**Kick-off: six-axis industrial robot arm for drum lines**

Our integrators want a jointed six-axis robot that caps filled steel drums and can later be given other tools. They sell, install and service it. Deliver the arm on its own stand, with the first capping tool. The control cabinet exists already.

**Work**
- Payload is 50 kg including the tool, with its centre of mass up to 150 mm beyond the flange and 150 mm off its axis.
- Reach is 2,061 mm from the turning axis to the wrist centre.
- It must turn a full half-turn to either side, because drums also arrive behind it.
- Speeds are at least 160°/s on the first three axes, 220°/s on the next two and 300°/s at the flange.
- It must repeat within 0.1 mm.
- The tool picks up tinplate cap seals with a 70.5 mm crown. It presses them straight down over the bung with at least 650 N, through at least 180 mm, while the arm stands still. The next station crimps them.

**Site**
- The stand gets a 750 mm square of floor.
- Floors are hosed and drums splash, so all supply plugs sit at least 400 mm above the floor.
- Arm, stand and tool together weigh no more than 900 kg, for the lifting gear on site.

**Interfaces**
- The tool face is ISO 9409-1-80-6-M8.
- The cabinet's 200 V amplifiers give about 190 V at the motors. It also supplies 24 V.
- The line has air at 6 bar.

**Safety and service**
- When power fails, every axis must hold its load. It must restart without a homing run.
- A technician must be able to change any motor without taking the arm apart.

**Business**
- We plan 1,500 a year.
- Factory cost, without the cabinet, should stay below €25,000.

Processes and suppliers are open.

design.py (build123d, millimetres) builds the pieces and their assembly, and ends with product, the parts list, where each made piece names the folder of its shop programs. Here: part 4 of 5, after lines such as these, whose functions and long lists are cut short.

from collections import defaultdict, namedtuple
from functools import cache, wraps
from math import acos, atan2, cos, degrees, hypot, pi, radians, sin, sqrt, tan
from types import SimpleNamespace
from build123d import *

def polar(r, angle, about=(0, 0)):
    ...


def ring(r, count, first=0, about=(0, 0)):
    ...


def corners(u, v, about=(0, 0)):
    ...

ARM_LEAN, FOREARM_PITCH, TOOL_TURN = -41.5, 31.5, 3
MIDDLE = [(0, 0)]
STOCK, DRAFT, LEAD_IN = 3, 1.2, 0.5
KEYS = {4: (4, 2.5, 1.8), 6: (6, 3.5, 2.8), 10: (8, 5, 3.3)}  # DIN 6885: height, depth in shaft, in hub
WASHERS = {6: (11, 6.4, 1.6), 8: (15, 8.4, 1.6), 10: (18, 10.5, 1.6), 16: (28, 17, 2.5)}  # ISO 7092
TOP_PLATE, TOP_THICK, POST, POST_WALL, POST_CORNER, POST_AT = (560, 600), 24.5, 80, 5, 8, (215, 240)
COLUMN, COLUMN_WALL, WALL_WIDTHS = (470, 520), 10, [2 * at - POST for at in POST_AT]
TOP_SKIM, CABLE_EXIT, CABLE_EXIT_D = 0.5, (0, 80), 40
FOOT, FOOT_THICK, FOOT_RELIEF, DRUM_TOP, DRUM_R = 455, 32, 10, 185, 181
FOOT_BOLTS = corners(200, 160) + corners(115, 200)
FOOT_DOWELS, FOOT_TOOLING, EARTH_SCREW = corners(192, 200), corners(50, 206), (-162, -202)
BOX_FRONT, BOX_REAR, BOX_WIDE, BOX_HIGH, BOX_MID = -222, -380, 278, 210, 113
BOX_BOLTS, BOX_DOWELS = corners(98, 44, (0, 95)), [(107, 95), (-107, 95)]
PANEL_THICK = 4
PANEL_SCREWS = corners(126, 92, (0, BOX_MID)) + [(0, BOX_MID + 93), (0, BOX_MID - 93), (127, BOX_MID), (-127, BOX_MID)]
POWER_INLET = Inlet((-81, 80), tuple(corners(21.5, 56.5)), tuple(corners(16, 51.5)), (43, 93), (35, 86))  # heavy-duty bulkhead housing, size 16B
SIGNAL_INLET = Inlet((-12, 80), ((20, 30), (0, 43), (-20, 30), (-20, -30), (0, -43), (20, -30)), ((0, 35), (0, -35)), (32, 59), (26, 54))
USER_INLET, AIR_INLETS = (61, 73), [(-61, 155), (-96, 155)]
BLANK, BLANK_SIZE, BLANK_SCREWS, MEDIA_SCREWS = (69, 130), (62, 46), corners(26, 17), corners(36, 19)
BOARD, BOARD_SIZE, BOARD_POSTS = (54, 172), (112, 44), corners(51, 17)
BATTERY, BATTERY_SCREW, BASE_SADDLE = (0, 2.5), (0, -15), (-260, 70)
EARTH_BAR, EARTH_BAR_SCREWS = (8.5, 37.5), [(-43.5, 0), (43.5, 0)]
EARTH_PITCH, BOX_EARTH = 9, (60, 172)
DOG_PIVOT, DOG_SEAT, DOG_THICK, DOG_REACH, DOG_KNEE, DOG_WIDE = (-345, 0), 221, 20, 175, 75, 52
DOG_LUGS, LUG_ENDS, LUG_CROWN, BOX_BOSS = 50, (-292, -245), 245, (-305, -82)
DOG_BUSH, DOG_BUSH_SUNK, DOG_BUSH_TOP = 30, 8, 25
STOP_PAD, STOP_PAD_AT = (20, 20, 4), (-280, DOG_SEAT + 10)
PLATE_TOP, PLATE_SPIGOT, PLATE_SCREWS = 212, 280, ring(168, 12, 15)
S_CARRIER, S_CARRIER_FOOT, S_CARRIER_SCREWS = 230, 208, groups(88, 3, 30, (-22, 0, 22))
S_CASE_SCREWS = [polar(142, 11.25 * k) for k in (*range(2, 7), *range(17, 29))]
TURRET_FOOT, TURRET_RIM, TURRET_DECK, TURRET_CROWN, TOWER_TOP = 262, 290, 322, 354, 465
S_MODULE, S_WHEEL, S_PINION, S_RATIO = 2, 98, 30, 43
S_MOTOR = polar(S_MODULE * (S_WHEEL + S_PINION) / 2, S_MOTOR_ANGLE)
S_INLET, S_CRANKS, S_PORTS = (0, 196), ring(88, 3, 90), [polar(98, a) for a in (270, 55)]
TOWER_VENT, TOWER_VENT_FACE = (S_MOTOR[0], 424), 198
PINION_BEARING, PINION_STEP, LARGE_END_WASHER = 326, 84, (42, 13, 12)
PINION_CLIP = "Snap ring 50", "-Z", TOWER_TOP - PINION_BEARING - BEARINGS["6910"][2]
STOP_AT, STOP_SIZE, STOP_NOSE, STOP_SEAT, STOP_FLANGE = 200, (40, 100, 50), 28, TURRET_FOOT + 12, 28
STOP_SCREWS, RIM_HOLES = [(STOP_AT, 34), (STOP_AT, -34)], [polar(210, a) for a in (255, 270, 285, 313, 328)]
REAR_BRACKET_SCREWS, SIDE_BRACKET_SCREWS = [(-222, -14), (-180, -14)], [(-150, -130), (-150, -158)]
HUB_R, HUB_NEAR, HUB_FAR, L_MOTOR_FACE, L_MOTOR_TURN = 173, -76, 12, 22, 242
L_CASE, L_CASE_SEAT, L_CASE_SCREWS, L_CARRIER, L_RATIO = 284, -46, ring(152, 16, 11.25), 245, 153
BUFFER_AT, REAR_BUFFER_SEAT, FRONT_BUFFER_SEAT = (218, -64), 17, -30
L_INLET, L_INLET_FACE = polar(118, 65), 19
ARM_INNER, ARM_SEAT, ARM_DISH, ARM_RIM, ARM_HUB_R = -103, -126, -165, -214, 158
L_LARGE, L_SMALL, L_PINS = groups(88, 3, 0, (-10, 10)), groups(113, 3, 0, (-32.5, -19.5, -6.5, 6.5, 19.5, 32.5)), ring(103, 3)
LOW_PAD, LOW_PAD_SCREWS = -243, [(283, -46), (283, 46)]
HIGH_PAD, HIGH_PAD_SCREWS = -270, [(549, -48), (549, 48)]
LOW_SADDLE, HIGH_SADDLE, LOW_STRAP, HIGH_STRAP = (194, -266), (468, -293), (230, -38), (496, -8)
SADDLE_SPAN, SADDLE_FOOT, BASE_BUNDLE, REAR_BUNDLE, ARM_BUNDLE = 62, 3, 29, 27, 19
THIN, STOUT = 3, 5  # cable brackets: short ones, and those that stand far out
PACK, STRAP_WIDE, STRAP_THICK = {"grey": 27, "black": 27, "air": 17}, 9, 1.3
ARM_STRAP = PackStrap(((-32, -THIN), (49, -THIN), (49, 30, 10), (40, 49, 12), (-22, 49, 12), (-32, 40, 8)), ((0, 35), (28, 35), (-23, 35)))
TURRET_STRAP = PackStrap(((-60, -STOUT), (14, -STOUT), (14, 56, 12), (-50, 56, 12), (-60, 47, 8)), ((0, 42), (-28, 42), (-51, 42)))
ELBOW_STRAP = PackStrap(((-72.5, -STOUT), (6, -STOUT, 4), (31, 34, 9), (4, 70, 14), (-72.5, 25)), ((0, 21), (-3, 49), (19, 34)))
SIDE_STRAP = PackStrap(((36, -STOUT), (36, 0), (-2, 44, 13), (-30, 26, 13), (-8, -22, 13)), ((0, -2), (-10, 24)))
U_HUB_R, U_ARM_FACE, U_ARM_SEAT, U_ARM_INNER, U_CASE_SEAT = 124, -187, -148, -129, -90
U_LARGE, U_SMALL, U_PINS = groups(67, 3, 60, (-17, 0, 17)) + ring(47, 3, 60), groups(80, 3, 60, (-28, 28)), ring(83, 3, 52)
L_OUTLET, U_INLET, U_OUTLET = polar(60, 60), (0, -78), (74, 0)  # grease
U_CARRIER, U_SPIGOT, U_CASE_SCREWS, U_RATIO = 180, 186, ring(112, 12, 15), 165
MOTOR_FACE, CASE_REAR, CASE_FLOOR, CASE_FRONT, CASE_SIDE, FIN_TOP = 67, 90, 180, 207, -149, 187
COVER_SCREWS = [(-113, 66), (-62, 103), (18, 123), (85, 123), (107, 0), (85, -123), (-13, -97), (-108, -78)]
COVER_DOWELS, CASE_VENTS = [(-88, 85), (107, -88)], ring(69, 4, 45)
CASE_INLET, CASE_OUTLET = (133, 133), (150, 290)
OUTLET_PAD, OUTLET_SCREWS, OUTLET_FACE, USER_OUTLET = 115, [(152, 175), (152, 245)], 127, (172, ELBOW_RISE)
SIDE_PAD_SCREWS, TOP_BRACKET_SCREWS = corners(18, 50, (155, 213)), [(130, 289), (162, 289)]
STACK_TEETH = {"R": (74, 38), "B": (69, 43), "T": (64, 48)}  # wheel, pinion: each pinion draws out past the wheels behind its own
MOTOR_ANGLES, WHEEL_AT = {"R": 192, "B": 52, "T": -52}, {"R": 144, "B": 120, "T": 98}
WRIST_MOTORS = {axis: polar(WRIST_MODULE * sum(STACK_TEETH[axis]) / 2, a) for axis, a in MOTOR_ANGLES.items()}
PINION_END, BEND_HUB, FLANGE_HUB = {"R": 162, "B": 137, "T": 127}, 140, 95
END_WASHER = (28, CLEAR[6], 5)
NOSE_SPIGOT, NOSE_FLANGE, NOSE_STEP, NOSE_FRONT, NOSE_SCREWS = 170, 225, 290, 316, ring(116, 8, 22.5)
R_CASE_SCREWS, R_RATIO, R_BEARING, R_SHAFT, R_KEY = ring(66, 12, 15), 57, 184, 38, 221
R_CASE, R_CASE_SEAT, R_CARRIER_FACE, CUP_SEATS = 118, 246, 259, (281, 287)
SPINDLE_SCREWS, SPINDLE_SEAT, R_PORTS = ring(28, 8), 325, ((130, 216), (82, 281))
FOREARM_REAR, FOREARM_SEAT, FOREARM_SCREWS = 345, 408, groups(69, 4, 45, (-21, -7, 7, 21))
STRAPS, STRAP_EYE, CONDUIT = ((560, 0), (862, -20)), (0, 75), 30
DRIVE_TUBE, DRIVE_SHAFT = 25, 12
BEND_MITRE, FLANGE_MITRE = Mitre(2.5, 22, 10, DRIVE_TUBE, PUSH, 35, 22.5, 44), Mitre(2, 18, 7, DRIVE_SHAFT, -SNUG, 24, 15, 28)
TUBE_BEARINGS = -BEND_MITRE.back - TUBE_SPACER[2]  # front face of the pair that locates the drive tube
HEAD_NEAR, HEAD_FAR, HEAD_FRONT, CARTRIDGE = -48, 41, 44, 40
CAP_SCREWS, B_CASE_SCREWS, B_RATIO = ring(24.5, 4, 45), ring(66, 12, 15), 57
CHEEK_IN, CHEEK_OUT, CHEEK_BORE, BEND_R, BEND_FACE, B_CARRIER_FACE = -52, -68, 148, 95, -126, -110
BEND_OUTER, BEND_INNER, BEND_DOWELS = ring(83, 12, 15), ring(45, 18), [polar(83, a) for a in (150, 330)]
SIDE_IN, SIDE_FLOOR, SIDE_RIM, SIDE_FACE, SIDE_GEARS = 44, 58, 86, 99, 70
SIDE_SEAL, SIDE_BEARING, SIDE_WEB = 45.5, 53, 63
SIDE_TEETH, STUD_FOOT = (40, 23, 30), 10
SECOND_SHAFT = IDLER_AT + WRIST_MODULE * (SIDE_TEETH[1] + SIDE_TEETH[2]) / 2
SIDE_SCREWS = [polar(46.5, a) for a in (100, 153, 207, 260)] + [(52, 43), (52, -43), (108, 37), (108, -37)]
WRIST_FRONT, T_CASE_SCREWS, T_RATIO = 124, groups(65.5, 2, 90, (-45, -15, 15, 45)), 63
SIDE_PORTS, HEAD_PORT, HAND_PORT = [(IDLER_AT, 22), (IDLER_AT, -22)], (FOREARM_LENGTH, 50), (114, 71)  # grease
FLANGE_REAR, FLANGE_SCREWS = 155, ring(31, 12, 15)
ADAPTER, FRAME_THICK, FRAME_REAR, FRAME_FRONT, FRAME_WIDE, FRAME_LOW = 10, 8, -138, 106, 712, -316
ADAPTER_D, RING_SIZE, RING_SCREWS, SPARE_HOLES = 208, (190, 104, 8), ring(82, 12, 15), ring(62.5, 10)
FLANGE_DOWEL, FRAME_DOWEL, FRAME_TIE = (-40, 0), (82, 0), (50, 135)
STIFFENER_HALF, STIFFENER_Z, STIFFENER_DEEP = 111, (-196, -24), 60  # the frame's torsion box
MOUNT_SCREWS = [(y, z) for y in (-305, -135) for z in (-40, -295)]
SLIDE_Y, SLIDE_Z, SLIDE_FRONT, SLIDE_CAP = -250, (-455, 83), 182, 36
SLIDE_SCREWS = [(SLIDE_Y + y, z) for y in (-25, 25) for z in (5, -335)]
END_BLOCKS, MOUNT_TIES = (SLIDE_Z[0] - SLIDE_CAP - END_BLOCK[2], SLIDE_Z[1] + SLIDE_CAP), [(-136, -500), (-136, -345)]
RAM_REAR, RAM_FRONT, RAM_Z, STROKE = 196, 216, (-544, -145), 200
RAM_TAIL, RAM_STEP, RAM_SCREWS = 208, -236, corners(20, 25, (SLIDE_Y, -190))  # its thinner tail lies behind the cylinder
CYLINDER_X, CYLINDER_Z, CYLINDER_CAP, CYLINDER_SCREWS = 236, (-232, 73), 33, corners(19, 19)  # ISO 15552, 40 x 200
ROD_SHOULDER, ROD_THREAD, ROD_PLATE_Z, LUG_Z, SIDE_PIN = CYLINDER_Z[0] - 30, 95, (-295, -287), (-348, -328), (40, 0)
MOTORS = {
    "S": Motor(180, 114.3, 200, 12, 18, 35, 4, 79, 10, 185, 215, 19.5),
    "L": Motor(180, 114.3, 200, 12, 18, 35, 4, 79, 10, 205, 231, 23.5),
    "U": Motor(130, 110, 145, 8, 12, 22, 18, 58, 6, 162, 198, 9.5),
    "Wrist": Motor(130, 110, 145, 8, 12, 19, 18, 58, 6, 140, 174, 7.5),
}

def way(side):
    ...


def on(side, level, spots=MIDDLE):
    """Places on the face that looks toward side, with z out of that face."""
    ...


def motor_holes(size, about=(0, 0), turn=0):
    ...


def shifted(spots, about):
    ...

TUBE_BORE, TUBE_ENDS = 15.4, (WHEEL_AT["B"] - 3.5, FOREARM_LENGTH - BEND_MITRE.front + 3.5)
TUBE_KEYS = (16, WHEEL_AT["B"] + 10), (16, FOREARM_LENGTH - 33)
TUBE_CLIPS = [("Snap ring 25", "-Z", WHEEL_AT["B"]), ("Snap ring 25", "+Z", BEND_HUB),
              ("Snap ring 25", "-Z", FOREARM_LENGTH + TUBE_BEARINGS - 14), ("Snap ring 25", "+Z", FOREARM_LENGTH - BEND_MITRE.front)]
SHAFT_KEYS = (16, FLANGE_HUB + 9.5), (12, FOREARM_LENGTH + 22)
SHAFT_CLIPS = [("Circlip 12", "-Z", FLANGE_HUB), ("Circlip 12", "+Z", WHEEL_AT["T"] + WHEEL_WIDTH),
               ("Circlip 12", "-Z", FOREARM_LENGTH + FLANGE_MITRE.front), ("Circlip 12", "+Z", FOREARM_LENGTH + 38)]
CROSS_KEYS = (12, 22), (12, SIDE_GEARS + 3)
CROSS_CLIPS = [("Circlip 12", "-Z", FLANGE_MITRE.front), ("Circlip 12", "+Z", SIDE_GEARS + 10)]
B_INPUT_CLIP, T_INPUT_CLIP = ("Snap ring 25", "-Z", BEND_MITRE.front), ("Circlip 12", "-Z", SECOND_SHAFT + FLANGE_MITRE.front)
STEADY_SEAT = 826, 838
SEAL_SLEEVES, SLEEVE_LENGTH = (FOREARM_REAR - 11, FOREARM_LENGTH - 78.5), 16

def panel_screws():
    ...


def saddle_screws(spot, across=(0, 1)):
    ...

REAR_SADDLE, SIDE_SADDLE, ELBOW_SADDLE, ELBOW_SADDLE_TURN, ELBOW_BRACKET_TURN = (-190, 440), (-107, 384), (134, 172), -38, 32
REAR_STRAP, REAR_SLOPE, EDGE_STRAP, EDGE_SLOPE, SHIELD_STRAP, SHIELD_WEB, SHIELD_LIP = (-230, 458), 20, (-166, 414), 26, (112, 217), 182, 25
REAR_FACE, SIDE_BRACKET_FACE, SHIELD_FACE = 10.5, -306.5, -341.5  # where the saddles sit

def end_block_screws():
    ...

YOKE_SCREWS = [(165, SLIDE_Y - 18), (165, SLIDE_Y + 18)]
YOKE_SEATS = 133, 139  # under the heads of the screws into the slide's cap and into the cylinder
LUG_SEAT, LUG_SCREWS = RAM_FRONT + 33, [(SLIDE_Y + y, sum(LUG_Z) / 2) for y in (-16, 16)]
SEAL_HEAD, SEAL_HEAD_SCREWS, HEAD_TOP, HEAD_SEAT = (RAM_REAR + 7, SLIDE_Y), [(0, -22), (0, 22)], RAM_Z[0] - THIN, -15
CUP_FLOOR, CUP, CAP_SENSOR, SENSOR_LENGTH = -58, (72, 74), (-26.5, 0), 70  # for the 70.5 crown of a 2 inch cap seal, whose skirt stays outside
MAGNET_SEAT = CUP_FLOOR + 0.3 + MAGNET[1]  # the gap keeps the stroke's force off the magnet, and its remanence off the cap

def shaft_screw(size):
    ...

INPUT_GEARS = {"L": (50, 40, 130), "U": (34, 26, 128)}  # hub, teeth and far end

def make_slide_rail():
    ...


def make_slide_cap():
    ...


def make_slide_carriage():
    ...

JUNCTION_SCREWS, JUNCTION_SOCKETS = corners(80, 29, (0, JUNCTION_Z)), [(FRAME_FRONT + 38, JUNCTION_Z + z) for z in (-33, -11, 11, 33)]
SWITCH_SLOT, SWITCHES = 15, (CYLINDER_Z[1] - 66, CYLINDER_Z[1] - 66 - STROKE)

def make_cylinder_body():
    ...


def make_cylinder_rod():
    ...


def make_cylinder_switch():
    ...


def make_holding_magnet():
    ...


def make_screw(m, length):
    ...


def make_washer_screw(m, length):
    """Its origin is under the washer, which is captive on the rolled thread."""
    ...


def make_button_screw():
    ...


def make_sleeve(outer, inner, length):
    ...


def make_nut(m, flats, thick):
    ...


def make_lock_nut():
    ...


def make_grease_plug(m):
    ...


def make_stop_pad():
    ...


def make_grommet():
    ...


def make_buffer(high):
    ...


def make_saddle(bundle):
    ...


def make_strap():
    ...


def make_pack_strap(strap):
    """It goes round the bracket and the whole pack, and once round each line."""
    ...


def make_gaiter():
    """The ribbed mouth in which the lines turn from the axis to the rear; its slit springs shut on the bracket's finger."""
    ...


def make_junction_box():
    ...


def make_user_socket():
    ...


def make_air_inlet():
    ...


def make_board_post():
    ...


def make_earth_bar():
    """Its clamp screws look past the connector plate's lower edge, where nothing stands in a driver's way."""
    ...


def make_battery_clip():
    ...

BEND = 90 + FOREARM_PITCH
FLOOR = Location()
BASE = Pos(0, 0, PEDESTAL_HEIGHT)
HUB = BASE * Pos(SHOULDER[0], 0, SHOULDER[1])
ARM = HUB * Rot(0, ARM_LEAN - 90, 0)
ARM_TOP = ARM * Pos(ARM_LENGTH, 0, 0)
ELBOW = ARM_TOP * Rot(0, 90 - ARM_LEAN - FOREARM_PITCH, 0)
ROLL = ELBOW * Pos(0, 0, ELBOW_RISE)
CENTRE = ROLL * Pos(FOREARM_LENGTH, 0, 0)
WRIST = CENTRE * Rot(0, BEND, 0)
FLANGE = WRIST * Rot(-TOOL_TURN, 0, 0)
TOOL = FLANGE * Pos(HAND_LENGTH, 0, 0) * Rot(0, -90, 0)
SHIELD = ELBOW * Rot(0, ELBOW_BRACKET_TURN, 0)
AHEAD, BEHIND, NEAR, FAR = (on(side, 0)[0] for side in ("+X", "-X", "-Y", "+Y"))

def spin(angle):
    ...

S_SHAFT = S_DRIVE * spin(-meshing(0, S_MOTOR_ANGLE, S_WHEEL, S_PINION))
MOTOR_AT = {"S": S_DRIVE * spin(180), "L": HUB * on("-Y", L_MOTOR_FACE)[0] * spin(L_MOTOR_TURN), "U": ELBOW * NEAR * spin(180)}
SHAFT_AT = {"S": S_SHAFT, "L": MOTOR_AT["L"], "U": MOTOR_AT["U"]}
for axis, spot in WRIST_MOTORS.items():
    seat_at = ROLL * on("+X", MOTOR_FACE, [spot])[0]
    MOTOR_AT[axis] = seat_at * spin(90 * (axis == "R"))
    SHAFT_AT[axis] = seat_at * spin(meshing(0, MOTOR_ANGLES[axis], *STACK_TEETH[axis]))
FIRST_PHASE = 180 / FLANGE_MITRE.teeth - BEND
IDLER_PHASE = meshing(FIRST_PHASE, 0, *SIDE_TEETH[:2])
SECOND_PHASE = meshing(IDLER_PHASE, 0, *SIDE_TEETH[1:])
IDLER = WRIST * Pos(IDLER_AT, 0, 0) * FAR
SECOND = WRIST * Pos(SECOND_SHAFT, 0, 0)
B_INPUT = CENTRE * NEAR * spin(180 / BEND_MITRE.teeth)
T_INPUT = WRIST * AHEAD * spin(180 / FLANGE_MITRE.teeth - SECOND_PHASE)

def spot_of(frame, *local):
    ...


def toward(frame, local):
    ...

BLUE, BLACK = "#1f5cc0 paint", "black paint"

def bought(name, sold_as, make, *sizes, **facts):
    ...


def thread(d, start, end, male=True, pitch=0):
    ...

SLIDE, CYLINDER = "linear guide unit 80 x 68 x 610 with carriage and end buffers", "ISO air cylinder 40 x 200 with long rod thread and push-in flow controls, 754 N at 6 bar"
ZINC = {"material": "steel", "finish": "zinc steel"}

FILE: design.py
bought("Slide rail", SLIDE, make_slide_rail, material="aluminium", finish="aluminium", grams=3900)
bought("Slide cap", SLIDE, make_slide_cap, material="aluminium", finish=BLACK, grams=450)
bought("Slide carriage", SLIDE, make_slide_carriage, material="aluminium", finish="aluminium", grams=800)
bought("Cylinder body", CYLINDER, make_cylinder_body, material="aluminium", finish="aluminium", grams=1000)
bought("Cylinder rod", CYLINDER, make_cylinder_rod, material="steel", finish="chrome", grams=525, threads=[thread(12, ROD_SHOULDER, ROD_SHOULDER - ROD_THREAD, pitch=1.25)])
bought("Junction box", "die-cast field-bus junction box with one M23 socket, three M8 inputs and one M8 output 24 V 0.5 A for coils, IP67", make_junction_box, material="aluminium", finish="light grey paint", grams=900)
bought("Cylinder switch", "magnetic cylinder switch 24 V PNP with slot clamp and lead", make_cylinder_switch, material="PA6", finish="black plastic", grams=4)
bought("Cap sensor", "inductive proximity sensor M8x1 x 70, 24 V PNP, with M8 socket", make_sleeve, 8, 0, SENSOR_LENGTH, material="brass", finish="nickel", grams=16, threads=[thread(8, 0, 62, pitch=1)])
bought("Sensor nut", "ISO4035 M8x1", make_nut, 8, 13, 4)
bought("Cap magnet", "holding electromagnet 25 x 20, 24 V 3 W, M4, with lead", make_holding_magnet, grams=60, **ZINC)
bought("Rod nut", "ISO4035 M12x1.25", make_nut, 12, 18, 6)
bought("Saddle stud", "STUD M5x15", make_sleeve, 5, 0, 15)
bought("Saddle nut", "ISO7040 M5", make_lock_nut)
bought("Pin nut", "ISO4032 M6", make_nut, 6, 10, 5.2)
bought("Needle bearing", "drawn cup needle bearing HK1210, 12 x 16 x 10", make_sleeve, 16, 12.04, 10, material="bearing steel", finish="steel", grams=5)
bought("Tube needle bearing", "drawn cup needle bearing HK2512, 25 x 32 x 12", make_sleeve, 32, 25.04, 12, material="bearing steel", finish="steel", grams=20)
bought("Stop pad", "polyurethane buffer pad 20 x 20 x 4, 92 Shore A", make_stop_pad, material="rubber", finish="black rubber", grams=2)

bought("Grommet", "rubber grommet for a 40 mm hole, 40 x 30, 10 mm panel", make_grommet, material="rubber", finish="black rubber")
for name, high in (("Rear buffer", 12), ("Front buffer", 30)):  # they meet the turret at -92 and +139 degrees
    bought(name, f"rubber stop buffer 25 x {high} with M8 stud", make_buffer, high, material="rubber", finish="black rubber", grams=10 + high, threads=[thread(8, 0, -14)])
bought("Grease plug", "taper screw plug DIN906 M10x1, steel, hexagon socket 5", make_grease_plug, 10, threads=[thread(10, 0, -8, pitch=1)], **ZINC)
bought("Outlet plug", "ISO4026 M6x8", make_grease_plug, 6)
bought("Foot washer", "ISO7089 M20", make_sleeve, 37, 21, 3)
bought("Head washer", "ISO7089 M6", make_sleeve, 12, 6.4, 1.6)
for d, length in ((6, 20), (8, 20), (8, 30), (12, 30), (20, 40)):
    bought(f"Dowel {d}x{length}", f"ISO2338 {d}x{length}", make_sleeve, d, 0, length)
bought("Button screw", "ISO7380 M4x10", make_button_screw)
for bundle in (BASE_BUNDLE, REAR_BUNDLE, ARM_BUNDLE):
    bought(f"Saddle {bundle}", f"cable saddle clamp {bundle}, two lugs", make_saddle, bundle, **ZINC)
bought("Strap", "hook-and-loop cable strap 12 x 450", make_strap, material="PA6", finish="black plastic", flexible=True)
for name, strap, length in (("Turret strap", TURRET_STRAP, 550), ("Side strap", SIDE_STRAP, 400), ("Arm strap", ARM_STRAP, 500), ("Elbow strap", ELBOW_STRAP, 600)):
    bought(name, f"hook-and-loop cable strap {STRAP_WIDE} x {length}", make_pack_strap, strap, material="PA6", finish="dark grey plastic", flexible=True)
bought("Cable gaiter", "slit corrugated cable gaiter 80 x 130", make_gaiter, material="TPE", finish="#8f8a82 plastic", flexible=True)
bought("User socket", "M23 flange socket, 12 poles, with cap", make_user_socket, material="zinc", finish="nickel", grams=70)
bought("Air inlet", "push-in bulkhead reducing union 8 to 6, M14x1", make_air_inlet, material="brass", finish="nickel", grams=35, threads=[thread(14, 0, -20, pitch=1)])
bought("Air inlet nut", "panel nut M14x1", make_nut, 14, 19, 4, material="brass", finish="nickel", threads=[thread(14, 0, 4, False, 1)])
bought("Board post", "hexagon standoff M3 x 10, male and female", make_board_post, material="brass", finish="brass", threads=[thread(3, 0, -4), thread(3, 10, 2, False)])
bought("Earth bar", "brass earth terminal bar, 8 screw terminals to 16 mm2, two M5 fixings", make_earth_bar, material="brass", finish="brass")  # its seat on the plate is left bare
bought("Battery", "lithium cell 3.6 V AA with lead and plug", make_sleeve, 14.5, 0, 50, material="steel", finish="purple plastic", grams=19)
bought("Battery clip", "nylon P-clip 14.5", make_battery_clip, material="PA6", finish="white plastic", grams=2)


# ---------------------------------------------------------------- copies, in the order of assembly

PLACES, BODIES, JOINS, SADDLE_HOLDS = defaultdict(list), defaultdict(list), [], {}


def copies(name, body, *places):
    first = len(PLACES[name]) + 1
    PLACES[name] += places
    names = [f"{name}-{first + k}" for k in range(len(places))]
    BODIES[body] += names
    return names


def step(names, frame=None, side="+Z", travel=60):
    return {"put": names, **({"from": toward(frame, side), "travel": travel} if frame is not None else {})}


def first(name, body, frame):
    return step(copies(name, body, frame))


def put(name, body, frame, side="+Z", travel=60):
    return step(copies(name, body, frame), frame, side, travel)


def put_on(name, body, frame, side, level, spots=MIDDLE, travel=30):
    return step(copies(name, body, *(frame * at for at in on(side, level, spots))), frame, side, travel)


def moves(names, frame, *legs):
    return {"put": names, "path": [[round(v * far, 3) for v in toward(frame, side)] for side, far in legs]}


def aside(name, steps, frame, side, travel):
    return {"group": name, "steps": steps}, step(["@" + name], frame, side, travel)


def screws(m, length, body, frame, side, level, spots, travel=0):
    """Class 12.9, set with threadlocker, which also seals those that end in a grease room."""
    name = f"Screw M{m}x{length}"
    bought(name, f"ISO4762 M{m}x{length}", make_screw, m, length, finish="blackened steel" if length > 14 else "zinc steel")
    return put_on(name, body, frame, side, level, spots, travel or length + 25)


def washered(m, length, body, frame, side, level, spots):
    """Screws on hard washers, for the main joints in cast aluminium. Tightened to 100 (M16), 40, 25 and 14 kN (M6), they press it with 270 MPa at most."""
    kind, words = ("Sems", "sems type to ISO 10644") if m <= 12 else ("Flanged", "with flanged head")  # captive washers are sold up to M12
    name, tip_at = f"{kind} screw M{m}x{length}", WASHERS[m][2] - length
    bought(name, f"hexagon socket head cap screw M{m}x{length}, class 12.9, {words}", make_washer_screw, m, length,
           material="steel", finish="blackened steel", threads=[thread(m, tip_at + 2 * m + 12, tip_at)])
    return (put_on(name, body, frame, side, level, spots, length + 25),)


def plugs(body, frame, side, level, spots, travel=30):
    """Each grease room has an inlet and an outlet; its flanges are closed with liquid sealant."""
    return put_on("Grease plug", body, frame, side, level, spots, travel)


def pressed(*pairs, how="press"):
    # Dowels (m6 in H7) and inner rings on ground shafts are transition fits, drawn size on size
    JOINS.extend([a, b, how] for a, b in pairs)


def joined(fitted, holder, how="press"):
    pressed(*((copy, holder) for copy in fitted["put"]), how=how)
    return fitted


def dowels(size, body, holder, frame, side, level, spots, travel=30):
    """level: their inner ends."""
    return joined(put_on(f"Dowel {size}", body, frame, side, level, spots, travel), holder)


GROOVED = {"S rotor": "Turning pinion-1", "R input": "Roll wheel-1", "elbow": "Elbow housing-1", "forearm": "Forearm-1", "B tube": "Drive tube-1", "T shaft": "Inner shaft-1",
           "B input": "B reducer input-1", "T input": "T reducer input-1", "first cross shaft": "Cross shaft-1", "second cross shaft": "Cross shaft-2"}


def clipped(body, frame, name, side, level, end=None, travel=30):
    """A clip is sprung into its groove from the given end of its shaft or bore."""
    return joined(step(copies(name, body, frame * on(side, level)[0]), frame, end or side, travel), GROOVED[body], "clamp")


def bearing(size, frame, level, shaft, housing, side="+Z", travel=40, inner="press", outer="press"):
    """shaft and housing: the body and the copy that hold each ring. A ring without a join slides in; glue is retaining compound."""
    rings = [copies(f"Bearing {size} {part} ring", body, frame * Pos(0, 0, level))[0] for part, (body, _) in (("inner", shaft), ("outer", housing))]
    JOINS.extend([copy, holder, how] for copy, (_, holder), how in zip(rings, (shaft, housing), (inner, outer)) if how)
    return step(rings, frame, side, travel)


def taper_bearing(side, level):
    at = SHAFTS * on(side, level)[0]
    cone, cup = copies("Taper bearing cone", "forearm", at) + copies("Taper bearing cup", "elbow", at)
    pressed((cone, "Roll spindle-1"), (cup, "Roll housing-1"))
    return step([cone, cup], at, travel=90)


def key(body, frame, shaft, d, length, middle, width=4):
    at = frame * Pos(d / 2 - KEYS[width][1], 0, middle) * Rot(0, 90, 0)
    fitted = put(f"Key {width}x{length}", body, at, travel=10)
    pressed((fitted["put"][0], shaft))
    return fitted


def motor(axis, body):
    size = axis if axis in MOTORS else "Wrist"
    fixed = [copies(f"{size} motor {part}", body, MOTOR_AT[axis])[0] for part in ("stator", "brake", "encoder")]
    return fixed + copies(f"{size} motor rotor", f"{axis} rotor", SHAFT_AT[axis])


def reducer(axis, *places):
    return [copies(f"{axis} reducer {part}", *where)[0] for part, where in zip(("case", "carrier", "input"), places)]


def plated_motor(axis, body):
    """A motor whose joint can drop without its brake; its warning plate lies flush with the flange, between the cooling grooves."""
    parts, side = motor(axis, body), "-X" if axis == "L" else "+X"
    level = way(side).X * (MOTORS[axis if axis in MOTORS else "Wrist"].side / 2 - 1)
    return step(parts), joined(put_on("Warning plate", body, MOTOR_AT[axis], side, level, [(0, -50)]), parts[0], "glue")


def main_motor(axis, body, screw, travel):
    """The reducer's input gear is keyed and screwed to the shaft, and comes out with the motor."""
    at, rotor = SHAFT_AT[axis], f"{axis} rotor"
    steps = [*plated_motor(axis, body), put(f"{axis} reducer input", rotor, at, travel=90), screws(shaft_screw(axis), screw, rotor, at, "+Z", INPUT_GEARS[axis][2], MIDDLE)]
    return aside(f"{axis} motor", steps, at, "-Z", travel)


def bracket(name, saddle_name, frame, side, travel=60):
    """A cable bracket with its saddle's two studs clinched in."""
    body, _, seat, thick = SADDLES[saddle_name]
    steps = [first(name, body, frame), step(copies("Saddle stud", body, *(seat * at for at in on("+Z", -thick, saddle_screws((0, 0))))), seat, "-Z", 20)]
    pressed(*((stud, name + "-1") for stud in steps[1]["put"]))
    return aside(name.lower(), steps, frame, side, travel)


def saddle(name):
    body, bundle, frame, _ = SADDLES[name]
    steps = put(f"Saddle {bundle}", body, frame), put_on("Saddle nut", body, frame, "+Z", SADDLE_FOOT, saddle_screws((0, 0)))
    clamp = steps[0]["put"][0]
    SADDLE_HOLDS[name] = {"by": clamp, "after": clamp, "at": spot_of(frame, 0, 0, bundle / 2), "along": toward(frame, "+X")}
    return [moves(s["put"], frame, ("+Z", 45), ("-X", 160)) for s in steps] if name == "base" else steps


def wrist_motor(axis, pinion):
    at, body, end = SHAFT_AT[axis], f"{axis} rotor", PINION_END[axis] - MOTOR_FACE
    steps = [*plated_motor(axis, "elbow"), put(pinion, body, at), put_on("End washer", body, at, "+Z", end),
             screws(6, {"R": 55, "B": 30, "T": 20}[axis], body, at, "+Z", end + END_WASHER[2], MIDDLE)]
    return *aside(f"{axis} motor", steps, ROLL, "-X", 220), screws(8, 25, "elbow", ROLL, "-X", MOTOR_FACE - 12, motor_holes("Wrist", WRIST_MOTORS[axis]))


def cross_shaft(number, body, turning, cartridge, holder, frame):
    shaft, housing = (body, f"Cross shaft-{number}"), (holder, cartridge + "-1")
    steps = [first("Cross shaft", body, turning), key(body, turning, shaft[1], DRIVE_SHAFT, *CROSS_KEYS[0]), joined(put("Flange mitre gear", body, turning, "-Z"), shaft[1]),
             clipped(body, turning, *CROSS_CLIPS[0]), put_on("Shaft spacer", body, turning, "+Z", FLANGE_MITRE.back, travel=60),
             bearing("6001", frame, 30, shaft, housing, travel=60), put(cartridge, holder, frame), bearing("6001", frame, 56, shaft, housing),
             put_on("Shaft spacer", body, turning, "+Z", 64), key(body, turning, shaft[1], DRIVE_SHAFT, *CROSS_KEYS[1])]
    return aside(body, steps, frame, "+Z", 90)


PANEL_OUT = BOX_REAR - PANEL_THICK
BOARD_AT = BASE * on("+X", BOX_REAR + 10, [BOARD])[0]
HATCH_AT = BASE * on("+X", PANEL_OUT, [BLANK])[0]
BATTERY_AT = HATCH_AT * Pos(*BATTERY)
LABEL_AT = BASE * Pos(BOX_FRONT + STOCK, -BOX_WIDE / 2 - 1, 148) * spin(-DRAFT) * Pos(-88, 0, 0) * NEAR
SHAFTS = ROLL * AHEAD
CYLINDER_AT, HEAD_AT = TOOL * Pos(CYLINDER_X, SLIDE_Y), TOOL * Pos(*SEAL_HEAD, HEAD_TOP)
STRAP_AT = [ROLL * Pos(x, 0, 0) * Rot(turn, 0, 0) for x, turn in STRAPS]
SADDLES = {
    "base": ("base", BASE_BUNDLE, BASE * Pos(BASE_SADDLE[0], 0, BASE_SADDLE[1]), THIN),
    "rear": ("turret", REAR_BUNDLE, BASE * on("-Y", REAR_FACE, [REAR_SADDLE])[0], STOUT),
    "side": ("turret", ARM_BUNDLE, BASE * on("+Y", SIDE_BRACKET_FACE, [SIDE_SADDLE])[0], STOUT),
    "low": ("arm", ARM_BUNDLE, ARM * on("-Y", LOW_SADDLE[1], [(LOW_SADDLE[0], 0)])[0], THIN),
    "high": ("arm", ARM_BUNDLE, ARM * on("-Y", HIGH_SADDLE[1], [(HIGH_SADDLE[0], 0)])[0], THIN),
    "elbow": ("elbow", ARM_BUNDLE, SHIELD * on("+Y", SHIELD_FACE, [ELBOW_SADDLE])[0] * spin(-90 - ELBOW_SADDLE_TURN), STOUT),
}
PACK_STRAPS = {
    "rear": ("Turret strap-1", TURRET_STRAP, "Turret rear bracket-1", "turret", BASE * on("-Y", REAR_FACE, [REAR_STRAP])[0] * spin(REAR_SLOPE)),
    "side": ("Side strap-1", SIDE_STRAP, "Turret side bracket-1", "turret", BASE * on("+Y", SIDE_BRACKET_FACE, [EDGE_STRAP])[0] * spin(-EDGE_SLOPE)),
    "low": ("Arm strap-1", ARM_STRAP, "Arm low bracket-1", "arm", ARM * on("-Y", LOW_SADDLE[1], [LOW_STRAP])[0]),
    "high": ("Arm strap-2", ARM_STRAP, "Arm high bracket-1", "arm", ARM * on("-Y", HIGH_SADDLE[1], [HIGH_STRAP])[0]),
    "elbow": ("Elbow strap-1", ELBOW_STRAP, "Elbow bracket-1", "elbow", SHIELD * on("+Y", SHIELD_FACE, [SHIELD_STRAP])[0] * spin(90)),
}

ORDER = [
    # pedestal and base
    first("Floor plate", "base", FLOOR),
    put_on("Pedestal post", "base", FLOOR, "+Z", 0, corners(*POST_AT)),
    step(copies("Pedestal front", "base", *(spin(a) * Pos(0, -COLUMN[0] / 2) for a in (90, 270))), FLOOR, travel=480),
    step(copies("Pedestal side", "base", *(spin(a) * Pos(0, -COLUMN[1] / 2) for a in (0, 180))), FLOOR, travel=480),
    put("Pedestal top", "base", BASE),
    *(put_on("Grommet", "base", spin(a), "-Y", COLUMN_WALL - COLUMN[1] / 2, [CABLE_EXIT]) for a in (0, 180)),
    dowels("12x30", "base", "Pedestal top-1", BASE, "+Z", -15, FOOT_DOWELS[::2]),
    put("Base", "base", BASE),
    put_on("Foot washer", "base", BASE, "+Z", FOOT_THICK, FOOT_BOLTS),
    screws(20, 60, "base", BASE, "+Z", FOOT_THICK + 3, FOOT_BOLTS),
    screws(6, 14, "base", BASE, "+Z", FOOT_THICK + 1, [EARTH_SCREW]),
    dowels("20x40", "base", "Base-1", BASE, "-X", BOX_FRONT + 25, BOX_DOWELS),
    put("Connector box", "base", BASE, "-X"),
    *(joined(put_on("Stop pad", "base", BASE, side, -way(side).Y * DOG_LUGS, [STOP_PAD_AT]), "Connector box-1", "glue") for side in ("+Y", "-Y")),
    screws(6, 8, "base", BASE, "-X", BOX_FRONT - 15, [BOX_EARTH], 200),
    *bracket("Base bracket", "base", BASE, "-X", 220),
    screws(16, 40, "base", BASE, "-X", BOX_FRONT - 14, BOX_BOLTS[:2], 200),
    screws(16, 40, "base", BASE, "-X", BOX_FRONT - 17, BOX_BOLTS[2:], 200),
    put("Type plate", "base", LABEL_AT),
    # axis S
    put("Carrier plate", "base", BASE),
    screws(12, 45, "base", BASE, "+Z", PLATE_TOP, PLATE_SCREWS),
    plugs("base", BASE, "+Y", DRUM_R, [S_INLET]),
    put("Cable tube", "base", BASE),
    joined(put("Tube liner", "base", BASE, travel=180), "Cable tube-1"),
    step(reducer("S", ("turret", BASE), ("base", BASE)), BASE, "+Z", 160),
    screws(16, 80, "base", BASE, "+Z", 268, S_CARRIER_SCREWS),
    # the reducer's input sleeve comes loose: gear and bearing are pressed onto it on the bench
    *aside("centre gear", [
        first("S reducer input", "S input", BASE),
        put("Centre gear", "S input", BASE),
        bearing("6818", BASE, 325, ("S input", "S reducer input-1"), ("turret", "Turret-1"), outer="glue"),
    ], BASE, "+Z", 110),
    put_on("Stop dog", "dog", BASE, "+Z", DOG_SEAT, [DOG_PIVOT]),
    put_on("Dog bush", "base", BASE, "+Z", DOG_SEAT, [DOG_PIVOT], 40),
    screws(16, 50, "base", BASE, "+Z", DOG_SEAT + DOG_BUSH_TOP, [DOG_PIVOT]),
    *aside("turret", [
        first("Turret", "turret", BASE),
        put("Lip seal", "turret", BASE * Pos(0, 0, 339), "-Z", 100),
        put("Stop block", "turret", BASE, "-Z"),
        screws(16, 35, "turret", BASE, "-Z", STOP_SEAT - 14, STOP_SCREWS),
    ], BASE, "+Z", 140),
    screws(12, 70, "turret", BASE, "+Z", TURRET_DECK, S_CASE_SCREWS),
    plugs("turret", BASE, "+Z", 338, S_PORTS),
    plugs("turret", BASE, "+Y", TOWER_VENT_FACE, [TOWER_VENT]),
    plugs("turret", HUB, "+Y", L_INLET_FACE, [L_INLET]),
    {"group": "turning pinion", "steps": [
        first("Turning pinion", "S rotor", S_SHAFT),
        bearing("6910", BASE * Pos(*S_MOTOR), PINION_BEARING, ("S rotor", "Turning pinion-1"), ("turret", "Turret-1"), travel=140, outer=None),
        clipped("S rotor", S_SHAFT, *PINION_CLIP, travel=140),
    ]},
    *aside("S motor", [
        step(motor("S", "turret")),
        step(["@turning pinion"], S_SHAFT, travel=90),
        put_on("Large end washer", "S rotor", S_SHAFT, "+Z", PINION_STEP, travel=90),
        screws(12, 35, "S rotor", S_SHAFT, "+Z", PINION_STEP + LARGE_END_WASHER[2], MIDDLE, 120),
    ], BASE, "+Z", 260),
    screws(12, 40, "turret", BASE, "+Z", TOWER_TOP + 18, motor_holes("S", S_MOTOR)),
    *bracket("Turret rear bracket", "rear", BASE, "-X", 120),
    screws(8, 16, "turret", BASE, "+Z", TURRET_DECK + STOUT, REAR_BRACKET_SCREWS),
    *bracket("Turret side bracket", "side", BASE, "+Z"),
    screws(8, 16, "turret", BASE, "+Z", TURRET_DECK + STOUT, SIDE_BRACKET_SCREWS),
    # axis L
    *aside("shoulder reducer", [
        step(reducer("L", ("turret", HUB * NEAR), ("arm", ARM * NEAR))),
        dowels("8x30", "arm", "L reducer carrier-1", ARM, "-Y", ARM_SEAT + 12, L_PINS[:1]),
    ], HUB, "-Y", 120),
    screws(12, 35, "turret", HUB, "-Y", L_CASE_SEAT - 16, L_CASE_SCREWS),
    *main_motor("L", "turret", 70, 200),
    screws(12, 35, "turret", HUB, "+Y", L_MOTOR_FACE + 18, motor_holes("L", turn=L_MOTOR_TURN)),
    *aside("lower arm", [
        first("Lower arm", "arm", ARM),
        put_on("Rear buffer", "arm", ARM, "+Z", REAR_BUFFER_SEAT, [BUFFER_AT]),
        put_on("Front buffer", "arm", ARM, "-Z", FRONT_BUFFER_SEAT, [BUFFER_AT]),
    ], ARM, "-Y", 70),
    *washered(16, 50, "arm", ARM, "-Y", ARM_DISH + 15, L_LARGE),
    *washered(10, 45, "arm", ARM, "-Y", ARM_DISH + 10, L_SMALL),
    plugs("arm", ARM, "-Y", ARM_DISH, [L_OUTLET]),
    # axis U
    *aside("elbow", [
        first("Elbow housing", "elbow", ELBOW),
        step(reducer("U", ("elbow", ELBOW * NEAR), ("arm", ARM_TOP * NEAR)), ELBOW, "-Y", 140),
        screws(10, 40, "elbow", ELBOW, "-Y", U_CASE_SEAT - 18, U_CASE_SCREWS),
        plugs("elbow", ELBOW, "+Y", -42, [U_INLET]),
        plugs("elbow", ELBOW, "+Y", OUTLET_PAD, [CASE_OUTLET]),
        dowels("6x20", "elbow", "Elbow housing-1", ROLL, "-X", CASE_REAR + 10, COVER_DOWELS),
        dowels("8x30", "arm", "U reducer carrier-1", ARM_TOP, "-Y", U_ARM_SEAT + 12, U_PINS[:1]),
        plugs("elbow", ELBOW, "-Y", CASE_SIDE, [CASE_INLET]),
    ], ELBOW, "+Y", 60),
    *washered(10, 45, "arm", ARM_TOP, "-Y", U_ARM_FACE + 12, U_LARGE),
    *washered(8, 45, "arm", ARM_TOP, "-Y", U_ARM_FACE + 11, U_SMALL),
    plugs("arm", ARM_TOP, "-Y", U_ARM_FACE + 4, [U_OUTLET]),
    *main_motor("U", "elbow", 80, 180),
    screws(8, 25, "elbow", ELBOW, "+Y", 12, motor_holes("U")),
    # axis R
    *aside("roll wheel", [
        first("Roll wheel", "R input", SHAFTS),
        joined(put("Tube needle bearing", "R input", SHAFTS * Pos(0, 0, WHEEL_AT["R"] + 1), "-Z"), "Roll wheel-1"),  # the drive tube floats in it
    ], SHAFTS, "-Z", 160),
    bearing("6808", SHAFTS, R_BEARING, ("R input", "Roll wheel-1"), ("elbow", "Elbow housing-1"), travel=60, outer=None),
    clipped("R input", SHAFTS, "Snap ring 40", "+Z", R_BEARING + 7, travel=50),
    clipped("elbow", SHAFTS, "Snap ring 52", "+Z", R_BEARING + 7, travel=50),
    key("R input", SHAFTS, "Roll wheel-1", R_SHAFT, 20, R_KEY, 6),
    *aside("roll unit", [
        first("Roll housing", "elbow", SHAFTS),
        taper_bearing("+Z", CUP_SEATS[1]),
        joined(put_on("Roll seal", "elbow", SHAFTS, "+Z", NOSE_FRONT - 8), "Roll housing-1"),
        put("Roll spindle", "forearm", SHAFTS, travel=70),
        taper_bearing("-Z", CUP_SEATS[0]),
        put("Roll spacer", "forearm", SHAFTS * Pos(0, 0, R_CARRIER_FACE), "-Z", 70),
        step(reducer("R", ("elbow", SHAFTS), ("forearm", SHAFTS), ("R input", SHAFTS)), SHAFTS, "-Z", 70),
        screws(6, 25, "elbow", ROLL, "-X", R_CASE_SEAT - 12, R_CASE_SCREWS),
        screws(10, 80, "forearm", ROLL, "+X", SPINDLE_SEAT, SPINDLE_SCREWS),
        joined(put_on("Tube seal", "forearm", SHAFTS, "+Z", FOREARM_REAR - 3.5), "Roll spindle-1"),
        *(plugs("elbow", SHAFTS, "+X", r, [(0, level)]) for r, level in R_PORTS),
    ], ROLL, "+X", 60),
    *washered(10, 35, "elbow", ROLL, "+X", NOSE_FLANGE, NOSE_SCREWS),
    # forearm and its shafts
    *aside("forearm", [
        first("Forearm", "forearm", ROLL),
        joined(put("Tube seal", "forearm", CENTRE * on("-X", TUBE_BEARINGS - 17)[0], "-Z", 130), "Forearm-1"),
    ], ROLL, "+X", 60),
    *(moves(fitted["put"], ROLL, ("+X", 100), ((0, *polar(1, 45 + 90 * k)), 120))
      for k in range(4) for fitted in washered(6, 80, "forearm", ROLL, "+X", FOREARM_SEAT, FOREARM_SCREWS[4 * k:4 * k + 4])),
    *aside("drive tube", [
        first("Drive tube", "B tube", SHAFTS),
        joined(put("Needle bearing", "B tube", SHAFTS * Pos(0, 0, TUBE_ENDS[0] + 1), "-Z"), "Drive tube-1"),
        joined(put("Needle bearing", "B tube", SHAFTS * Pos(0, 0, STEADY_SEAT[0]), travel=190), "Drive tube-1"),
        *(joined(put("Seal sleeve", "B tube", SHAFTS * Pos(0, 0, at), side, 250), "Drive tube-1") for at, side in zip(SEAL_SLEEVES, ("-Z", "+Z"))),
        clipped("B tube", SHAFTS, *TUBE_CLIPS[2], "+Z", 50),
        *(bearing("6805", CENTRE * AHEAD, TUBE_BEARINGS - back, ("B tube", "Drive tube-1"), ("forearm", "Forearm-1"), travel=50, outer=None) for back in (14, 7)),
        put_on("Tube spacer", "B tube", CENTRE, "+X", TUBE_BEARINGS),
        key("B tube", SHAFTS, "Drive tube-1", DRIVE_TUBE, *TUBE_KEYS[1]),
    ], ROLL, "+X", 970),
    clipped("forearm", CENTRE, "Snap ring 37", "+X", TUBE_BEARINGS, travel=100),
    moves(copies("Bend mitre gear", "B tube", CENTRE * BEHIND), CENTRE, ("+X", 30), ("-Y", 100)),
    clipped("B tube", SHAFTS, *TUBE_CLIPS[3], travel=80),
    *aside("inner shaft", [
        first("Inner shaft", "T shaft", SHAFTS),
        clipped("T shaft", SHAFTS, *SHAFT_CLIPS[2], "+Z"),
        key("T shaft", SHAFTS, "Inner shaft-1", DRIVE_SHAFT, *SHAFT_KEYS[1]),
        joined(put("Flange mitre gear", "T shaft", CENTRE * AHEAD), "Inner shaft-1"),
        put_on("Shaft spacer", "T shaft", CENTRE, "+X", FLANGE_MITRE.back),
        bearing("6001", CENTRE * AHEAD, 30, ("T shaft", "Inner shaft-1"), ("forearm", "Front cap-1"), inner=None, outer="glue"),  # size on size, between spacer and circlip
        clipped("T shaft", SHAFTS, *SHAFT_CLIPS[3]),
    ], ROLL, "+X", 990),
    put("Front cap", "forearm", CENTRE * AHEAD),
    put_on("Button screw", "forearm", CENTRE, "+X", HEAD_FRONT + 4, CAP_SCREWS),
    *(plugs("forearm", ROLL, side, way(side).Z * HEAD_PORT[1], [(HEAD_PORT[0], 0)]) for side in ("+Z", "-Z")),
    # gear stack and wrist motors
    clipped("B tube", SHAFTS, *TUBE_CLIPS[1], "-Z", 60),
    key("B tube", SHAFTS, "Drive tube-1", DRIVE_TUBE, *TUBE_KEYS[0]),
    put("Bend wheel", "B tube", SHAFTS, "-Z"),
    clipped("B tube", SHAFTS, *TUBE_CLIPS[0], travel=40),
    clipped("T shaft", SHAFTS, *SHAFT_CLIPS[1], "-Z"),
    key("T shaft", SHAFTS, "Inner shaft-1", DRIVE_SHAFT, *SHAFT_KEYS[0]),
    put("Flange wheel", "T shaft", SHAFTS, "-Z"),
    clipped("T shaft", SHAFTS, *SHAFT_CLIPS[0]),
    put("Gear cover", "elbow", ROLL, "-X", 14),
    screws(8, 30, "elbow", ROLL, "-X", MOTOR_FACE + 9, COVER_SCREWS),
    *wrist_motor("R", "Roll pinion"),
    *wrist_motor("B", "Bend pinion"),
    *wrist_motor("T", "Flange pinion"),
    # wrist
    put("Wrist body", "wrist", WRIST, "+X", 200),
    joined(put("Side seal", "wrist", WRIST * on("-Y", SIDE_SEAL + 7)[0], "-Z", 50), "Wrist body-1"),
    *cross_shaft(1, "first cross shaft", WRIST * FAR * spin(FIRST_PHASE), "Bend cartridge", "forearm", CENTRE * FAR),
    screws(4, 30, "forearm", CENTRE, "+Y", 64, CAP_SCREWS),
    bearing("6812", CENTRE * FAR, SIDE_BEARING, ("forearm", "Bend cartridge-1"), ("wrist", "Wrist body-1"), inner="glue"),
    *aside("bend reducer", [
        step(reducer("B", ("forearm", CENTRE * NEAR), ("wrist", WRIST * NEAR), ("B input", B_INPUT))),
        put("Tube spacer", "B input", B_INPUT * Pos(0, 0, BEND_MITRE.back), "-Z"),
        key("B input", B_INPUT, "B reducer input-1", DRIVE_TUBE, 16, 33),
        put("Bend mitre gear", "B input", B_INPUT, "-Z"),
        clipped("B input", B_INPUT, *B_INPUT_CLIP),
    ], CENTRE, "-Y", 70),
    screws(5, 20, "forearm", CENTRE, "-Y", HEAD_NEAR - 10, B_CASE_SCREWS),
    dowels("6x20", "wrist", "Wrist body-1", WRIST, "-Y", CHEEK_OUT + 10, BEND_DOWELS),

    *aside("bend cover", [
        first("Bend cover", "wrist", WRIST * NEAR),
        joined(put_on("Bend seal", "wrist", WRIST, "+Y", CHEEK_OUT - 3.5), "Bend cover-1"),
    ], WRIST, "-Y", 60),
    screws(5, 20, "wrist", WRIST, "-Y", B_CARRIER_FACE - 10, BEND_INNER),
    screws(6, 45, "wrist", WRIST, "-Y", CHEEK_OUT - 30, BEND_OUTER),
    put_on("Outlet plug", "wrist", WRIST, "-Y", BEND_FACE),
    *cross_shaft(2, "second cross shaft", SECOND * FAR * spin(SECOND_PHASE), "Flange cartridge", "wrist", SECOND * FAR),
    screws(4, 12, "wrist", SECOND, "+Y", 64, CAP_SCREWS),
    put("Idler stud", "wrist", IDLER),
    bearing("608", IDLER, SIDE_GEARS + 1, ("wrist", "Idler stud-1"), ("idler", "Idler gear-1")),
    joined(put("First side gear", "first cross shaft", WRIST * FAR * spin(FIRST_PHASE)), "Cross shaft-1"),
    clipped("first cross shaft", WRIST * FAR, *CROSS_CLIPS[1]),
    joined(put("Second side gear", "second cross shaft", SECOND * FAR * spin(SECOND_PHASE)), "Cross shaft-2"),
    clipped("second cross shaft", SECOND * FAR, *CROSS_CLIPS[1]),
    put("Idler gear", "idler", IDLER * spin(IDLER_PHASE)),
    put("Idler retainer", "wrist", IDLER),
    put("Side cover", "wrist", WRIST, "+Y"),
    screws(4, 16, "wrist", WRIST, "+Y", SIDE_RIM + 8, SIDE_SCREWS),
    plugs("wrist", WRIST, "+Y", SIDE_FACE, SIDE_PORTS),
    *(plugs("wrist", WRIST, side, way(side).Z * HAND_PORT[1], [(HAND_PORT[0], 0)], 12) for side in ("+Z", "-Z")),
    *aside("flange reducer", [
        step(reducer("T", ("wrist", WRIST * AHEAD), ("flange", FLANGE * AHEAD), ("T input", T_INPUT))),
        put("Tool flange", "flange", FLANGE * AHEAD),
        screws(6, 25, "flange", FLANGE, "-X", FLANGE_REAR - 15, FLANGE_SCREWS),
        put("Shaft spacer", "T input", T_INPUT * Pos(0, 0, SECOND_SHAFT + FLANGE_MITRE.back), "-Z"),
        key("T input", T_INPUT, "T reducer input-1", DRIVE_SHAFT, 12, SECOND_SHAFT + 22),
        joined(put("Flange mitre gear", "T input", T_INPUT * Pos(0, 0, SECOND_SHAFT), "-Z"), "T reducer input-1"),
        clipped("T input", T_INPUT, *T_INPUT_CLIP),
    ], WRIST, "+X", 50),
    screws(5, 20, "wrist", WRIST, "+X", WRIST_FRONT + 10, T_CASE_SCREWS, 90),
    # cable brackets
    *bracket("Arm low bracket", "low", ARM, "-Y"),
    screws(6, 14, "arm", ARM, "-Y", LOW_PAD - 3, LOW_PAD_SCREWS),
    *bracket("Arm high bracket", "high", ARM, "-Y"),
    screws(6, 14, "arm", ARM, "-Y", HIGH_PAD - 3, HIGH_PAD_SCREWS),
    *bracket("Elbow bracket", "elbow", SHIELD, "-Y"),
    put("Elbow top bracket", "elbow", ELBOW, "-Y", 260),
    screws(8, 16, "elbow", ELBOW, "-Y", CASE_SIDE - STOUT, SIDE_PAD_SCREWS + TOP_BRACKET_SCREWS),
    put("Outlet bracket", "elbow", ELBOW, "+Y"),
    screws(6, 14, "elbow", ELBOW, "+Y", OUTLET_PAD + PANEL_THICK, OUTLET_SCREWS),
    put_on("User socket", "elbow", ELBOW, "+X", OUTLET_FACE, [USER_OUTLET]),
    screws(3, 8, "elbow", ELBOW, "+X", OUTLET_FACE + 4, corners(14, 14, USER_OUTLET)),
    # the arm's harness is laid on the open brackets, and the saddles close over it
    *(s for name in SADDLES for s in saddle(name)),
    # tool
    dowels("8x30", "flange", "Tool flange-1", TOOL, "-Z", 12, [FLANGE_DOWEL]),
    *aside("tool frame", [
        first("Frame top", "flange", TOOL),
        put("Frame back", "flange", TOOL, "-Z"),
        step(copies("Frame gusset", "flange", *(TOOL * Pos(0, side * (FRAME_WIDE / 2 - 10)) for side in (-1, 1))), TOOL, "-X", 250),
        put("Frame stiffener", "flange", TOOL, "+X"),
        put("Stiffener end", "flange", TOOL * Pos(0, STIFFENER_HALF + THIN / 2), "+X", 80),
        put("Hose guard", "flange", TOOL, "+X", 80),
        put("Tool adapter", "flange", TOOL),
        dowels("8x20", "flange", "Tool adapter-1", TOOL, "+Z", -20, [FRAME_DOWEL]),
        put("Frame ring", "flange", TOOL * Pos(0, 0, -ADAPTER - FRAME_THICK), "-Z"),
        screws(8, 25, "flange", TOOL, "-Z", -ADAPTER - FRAME_THICK - RING_SIZE[2], RING_SCREWS, 360),
    ], TOOL, "-Z", 30),
    screws(8, 30, "flange", TOOL, "-Z", -ADAPTER - FRAME_THICK, ring(40, 6, 90), 360),
    {"group": "cylinder", "steps": [
        step(copies("Cylinder body", "flange", CYLINDER_AT) + copies("Cylinder rod", "ram", CYLINDER_AT)),
        put_on("Rod nut", "ram", CYLINDER_AT, "-Z", ROD_PLATE_Z[1] + 6, travel=90),
        put("Rod plate", "ram", CYLINDER_AT, "-Z", 90),
        put("Rod sleeve", "ram", CYLINDER_AT, "-Z", 80),
        put("Pin sleeve", "ram", CYLINDER_AT * Pos(*SIDE_PIN), "-Z"),
        put("Rod lug", "ram", CYLINDER_AT, "-Z"),
        screws(6, 70, "ram", CYLINDER_AT, "+Z", ROD_PLATE_Z[1], [SIDE_PIN]),
        put_on("Pin nut", "ram", CYLINDER_AT, "-Z", LUG_Z[0], [SIDE_PIN]),
        put_on("Rod nut", "ram", CYLINDER_AT, "-Z", LUG_Z[0]),
        joined(step(copies("Cylinder switch", "flange", *(CYLINDER_AT * Pos(0, 0, z) for z in SWITCHES)), TOOL, "+Y"), "Cylinder body-1", "clamp"),
    ]},
    {"group": "seal head", "steps": [
        first("Seal head", "ram", HEAD_AT),
        put("Cap magnet", "ram", HEAD_AT * Pos(0, 0, MAGNET_SEAT), "-Z"),
        screws(4, 30, "ram", HEAD_AT, "+Z", MAGNET_SEAT + 24, MIDDLE),
    ]},
    *aside("slide", [
        step(copies("Slide rail", "flange", TOOL) + copies("Slide carriage", "ram", TOOL)
             + copies("Slide cap", "flange", *(TOOL * Pos(0, 0, z) for z in (SLIDE_Z[0] - SLIDE_CAP, SLIDE_Z[1])))),
        put("Slide mount", "flange", TOOL, "-X"),
        step(copies("End block", "flange", *(TOOL * Pos(0, 0, z) for z in END_BLOCKS)), TOOL, "+X", 90),
        screws(8, 20, "flange", TOOL, "-X", FRAME_FRONT, SLIDE_SCREWS + end_block_screws()),
        put("Ram", "ram", TOOL, "+X"),
        screws(6, 14, "ram", TOOL, "+X", RAM_TAIL - 6, RAM_SCREWS),
        step(["@cylinder"], TOOL, "+X"),
        screws(6, 50, "ram", TOOL, "+X", LUG_SEAT, LUG_SCREWS),
        put("Cylinder post", "flange", CYLINDER_AT),
        put("Cylinder yoke", "flange", TOOL),
        screws(8, 30, "flange", TOOL, "+Z", YOKE_SEATS[0], YOKE_SCREWS),
        screws(6, 80, "flange", CYLINDER_AT, "+Z", YOKE_SEATS[1], CYLINDER_SCREWS),
        put("Head plate", "ram", HEAD_AT, "-Z"),
        step(["@seal head"], HEAD_AT, "-Z"),
        put("Cap sensor", "ram", HEAD_AT * Pos(*CAP_SENSOR, CUP_FLOOR + 0.5), "-Z", 80),
        put_on("Sensor nut", "ram", HEAD_AT, "+Z", 0, [CAP_SENSOR], 20),
        put_on("Head washer", "ram", TOOL, "-Z", HEAD_TOP + HEAD_SEAT, shifted(SEAL_HEAD_SCREWS, SEAL_HEAD), 60),
        screws(6, 30, "ram", TOOL, "-Z", HEAD_TOP + HEAD_SEAT - 1.6, shifted(SEAL_HEAD_SCREWS, SEAL_HEAD), 85),
    ], TOOL, "+X", 40),
    screws(8, 16, "flange", TOOL, "-X", FRAME_FRONT - FRAME_THICK, MOUNT_SCREWS),
    put("Junction box", "flange", TOOL, "+X"),
    screws(8, 16, "flange", TOOL, "-X", FRAME_FRONT - FRAME_THICK, JUNCTION_SCREWS),
    *(joined(first(copy[:-2], body, frame), holder, "tie") | {"in_place": "tied"} for copy, _, holder, body, frame in PACK_STRAPS.values()),
    step(copies("Strap", "forearm", *STRAP_AT)) | {"in_place": "tied"},
    joined(first("Cable gaiter", "turret", BASE), "Turret rear bracket-1", "clamp") | {"in_place": "opened"},
    # the connector plate closes the base over the harnesses
    *aside("connector plate", [
        first("Connector plate", "base", BASE),
        put_on("Power inlet", "base", BASE, "-X", PANEL_OUT, [POWER_INLET.at]),
        put_on("Signal inlet", "base", BASE, "-X", PANEL_OUT, [SIGNAL_INLET.at]),
        screws(4, 8, "base", BASE, "-X", PANEL_OUT - 4, panel_screws()),
        screws(4, 6, "base", BASE, "-X", PANEL_OUT, shifted(MEDIA_SCREWS, BLANK)),  # they close the holes for a media connector
        put_on("User socket", "base", BASE, "-X", PANEL_OUT, [USER_INLET]),
        screws(3, 8, "base", BASE, "-X", PANEL_OUT - 4, corners(14, 14, USER_INLET)),
        put_on("Air inlet", "base", BASE, "-X", PANEL_OUT, AIR_INLETS),
        put_on("Air inlet nut", "base", BASE, "+X", BOX_REAR, AIR_INLETS),
        put_on("Board post", "base", BASE, "+X", BOX_REAR, shifted(BOARD_POSTS, BOARD)),
        put("Backup board", "base", BOARD_AT),
        screws(3, 8, "base", BOARD_AT, "+Z", 1.6, BOARD_POSTS),
        put_on("Earth bar", "base", BASE, "+X", BOX_REAR, [EARTH_BAR]),
        screws(5, 12, "base", BASE, "-X", PANEL_OUT, shifted(EARTH_BAR_SCREWS, EARTH_BAR)),
    ], BASE, "-X", 60),
    screws(6, 16, "base", BASE, "-X", PANEL_OUT, PANEL_SCREWS),
    *aside("hatch", [
        first("Blanking plate", "base", HATCH_AT),
        put("Battery clip", "base", BATTERY_AT),
        put("Battery", "base", BATTERY_AT * on("+X", -25, [(0, 8.25)])[0], "-Z", 40),
        screws(4, 6, "base", BATTERY_AT, "+Z", 2, [BATTERY_SCREW]),
    ], BASE, "-X", 40),
    screws(4, 8, "base", HATCH_AT, "-Z", -PANEL_THICK, BLANK_SCREWS),
    put_on("Power hood", "base", BASE, "-X", PANEL_OUT, [POWER_INLET.at]),
    put_on("Signal hood", "base", BASE, "-X", PANEL_OUT, [SIGNAL_INLET.at]),
]

pressed(("Cable tube-1", "Carrier plate-1"), ("Centre gear-1", "S reducer input-1"), ("Lip seal-1", "Turret-1"), ("L reducer input-1", "L motor rotor-1"),
        ("U reducer input-1", "U motor rotor-1"), ("Idler stud-1", "Wrist body-1"))
pressed(("Type plate-1", "Connector box-1"), how="glue")
pressed(("Strap-1", "Forearm-1"), ("Strap-2", "Forearm-1"), how="tie")
pressed(("Battery-1", "Battery clip-1"), how="clamp")
pressed(("Power hood-1", "Power inlet-1"), ("Signal hood-1", "Signal inlet-1"), how="snap")  # by their locking levers
# MIG fillet welds on the pedestal, TIG on the tool frame
pressed(*((f"Pedestal {wall}-{k + 1}", end) for wall in ("front", "side", "post") for k in range(len(PLACES["Pedestal " + wall])) for end in ("Floor plate-1", "Pedestal top-1")),
        *((cap, other) for cap in ("Stiffener end-1", "Hose guard-1") for other in ("Frame stiffener-1", "Frame back-1")), ("Frame stiffener-1", "Frame back-1"),
        ("Frame back-1", "Frame top-1"), *((f"Frame gusset-{k}", other) for k in (1, 2) for other in ("Frame top-1", "Frame back-1")), how="weld")


# ---------------------------------------------------------------- motion


def hinge(name, base, body, frame, side, limits=None, drawn=0):
    joint = {"name": name, "type": "hinge", "on": base, "moves": body, "at": spot_of(frame), "axis": toward(frame, side)}
    return joint | {"range": [end - drawn for end in limits]} if limits else joint


def shaft(body, base, frame, level=0):
    return hinge(body, base, body, frame * Pos(0, 0, level), "+Z")


def geared(follows, drive, ratio, *between):
    return {"follows": follows, "drive": drive, "ratio": ratio, "between": list(between)}


def reduced(follows, axis, ratio):
    return geared(follows, axis, ratio, f"{axis} reducer input-1", f"{axis} reducer carrier-1") | {"unit": True}


STACK_RATIO = {axis: -wheel / pinion for axis, (wheel, pinion) in STACK_TEETH.items()}
JOINTS = [
    hinge("S", "base", "turret", BASE * Pos(0, 0, 245), "+Z", (-180, 180)),
    hinge("L", "turret", "arm", HUB * Pos(0, -65, 0), "+Y", (-90, 135), ARM_LEAN),
    hinge("U", "arm", "elbow", ELBOW * Pos(0, -100, 0), "-Y", (-80, 206), FOREARM_PITCH + ARM_LEAN),  # the controller also keeps it within -170 to +251 of the horizontal
    hinge("R", "elbow", "forearm", ROLL * Pos(322, 0, 0), "+X", (-360, 360)),
    hinge("B", "forearm", "wrist", CENTRE, "-Y", (-125, 125), -BEND),
    hinge("T", "wrist", "flange", WRIST * Pos(140, 0, 0), "+X", (-360, 360), -TOOL_TURN) | {"after": {"B": 63}},  # the bare flange turns at any B; this tool's frame must first clear the forearm
    {"name": "press", "type": "slide", "on": "flange", "moves": "ram", "at": spot_of(TOOL, SLIDE_FRONT, SLIDE_Y, -300), "axis": toward(TOOL, "-Z"), "range": [0, STROKE]},
    hinge("dog", "base", "dog", BASE * Pos(*DOG_PIVOT, DOG_SEAT + 10), "+Z", (-16.3, 16.3)),
    *(shaft(f"{axis} rotor", "turret" if axis in "SL" else "elbow", at, -10) for axis, at in SHAFT_AT.items()),
    shaft("S input", "turret", BASE, 331),
    shaft("R input", "elbow", SHAFTS, R_BEARING),
    shaft("B tube", "forearm", CENTRE * AHEAD, TUBE_BEARINGS - 7),
    shaft("B input", "forearm", B_INPUT, 48),
    shaft("T shaft", "forearm", CENTRE * AHEAD, 34),
    shaft("first cross shaft", "forearm", CENTRE * FAR, 47),
    shaft("idler", "wrist", IDLER, 75),
    shaft("second cross shaft", "wrist", SECOND * FAR, 47),
    shaft("T input", "wrist", T_INPUT, 124),
]
# The wrist is coupled, and the controller sums the shares:
#   B rotor = -69/43 x (B tube + R)      T rotor = -64/48 x (T shaft + R)      first cross shaft = -23/40 x idler - B
COUPLES = [
    reduced("S input", "S", S_RATIO),
    geared("S rotor", "S input", S_WHEEL / S_PINION, "Turning pinion-1", "Centre gear-1"),
    reduced("L rotor", "L", -L_RATIO),
    reduced("U rotor", "U", -U_RATIO),
    reduced("R input", "R", -R_RATIO),
    geared("R rotor", "R input", STACK_RATIO["R"], "Roll pinion-1", "Roll wheel-1"),
    reduced("B input", "B", -B_RATIO),
    geared("B tube", "B input", 1, "Bend mitre gear-1", "Bend mitre gear-2"),
    geared("B rotor", "B tube", STACK_RATIO["B"], "Bend pinion-1", "Bend wheel-1"),
    reduced("T input", "T", -T_RATIO),
    geared("second cross shaft", "T input", -1, "Flange mitre gear-3", "Flange mitre gear-4"),
    geared("idler", "second cross shaft", -SIDE_TEETH[2] / SIDE_TEETH[1], "Idler gear-1", "Second side gear-1"),
    geared("first cross shaft", "idler", -SIDE_TEETH[1] / SIDE_TEETH[0], "First side gear-1", "Idler gear-1"),
    geared("T shaft", "first cross shaft", -1, "Flange mitre gear-1", "Flange mitre gear-2"),
    geared("T rotor", "T shaft", STACK_RATIO["T"], "Flange pinion-1", "Flange wheel-1"),
]
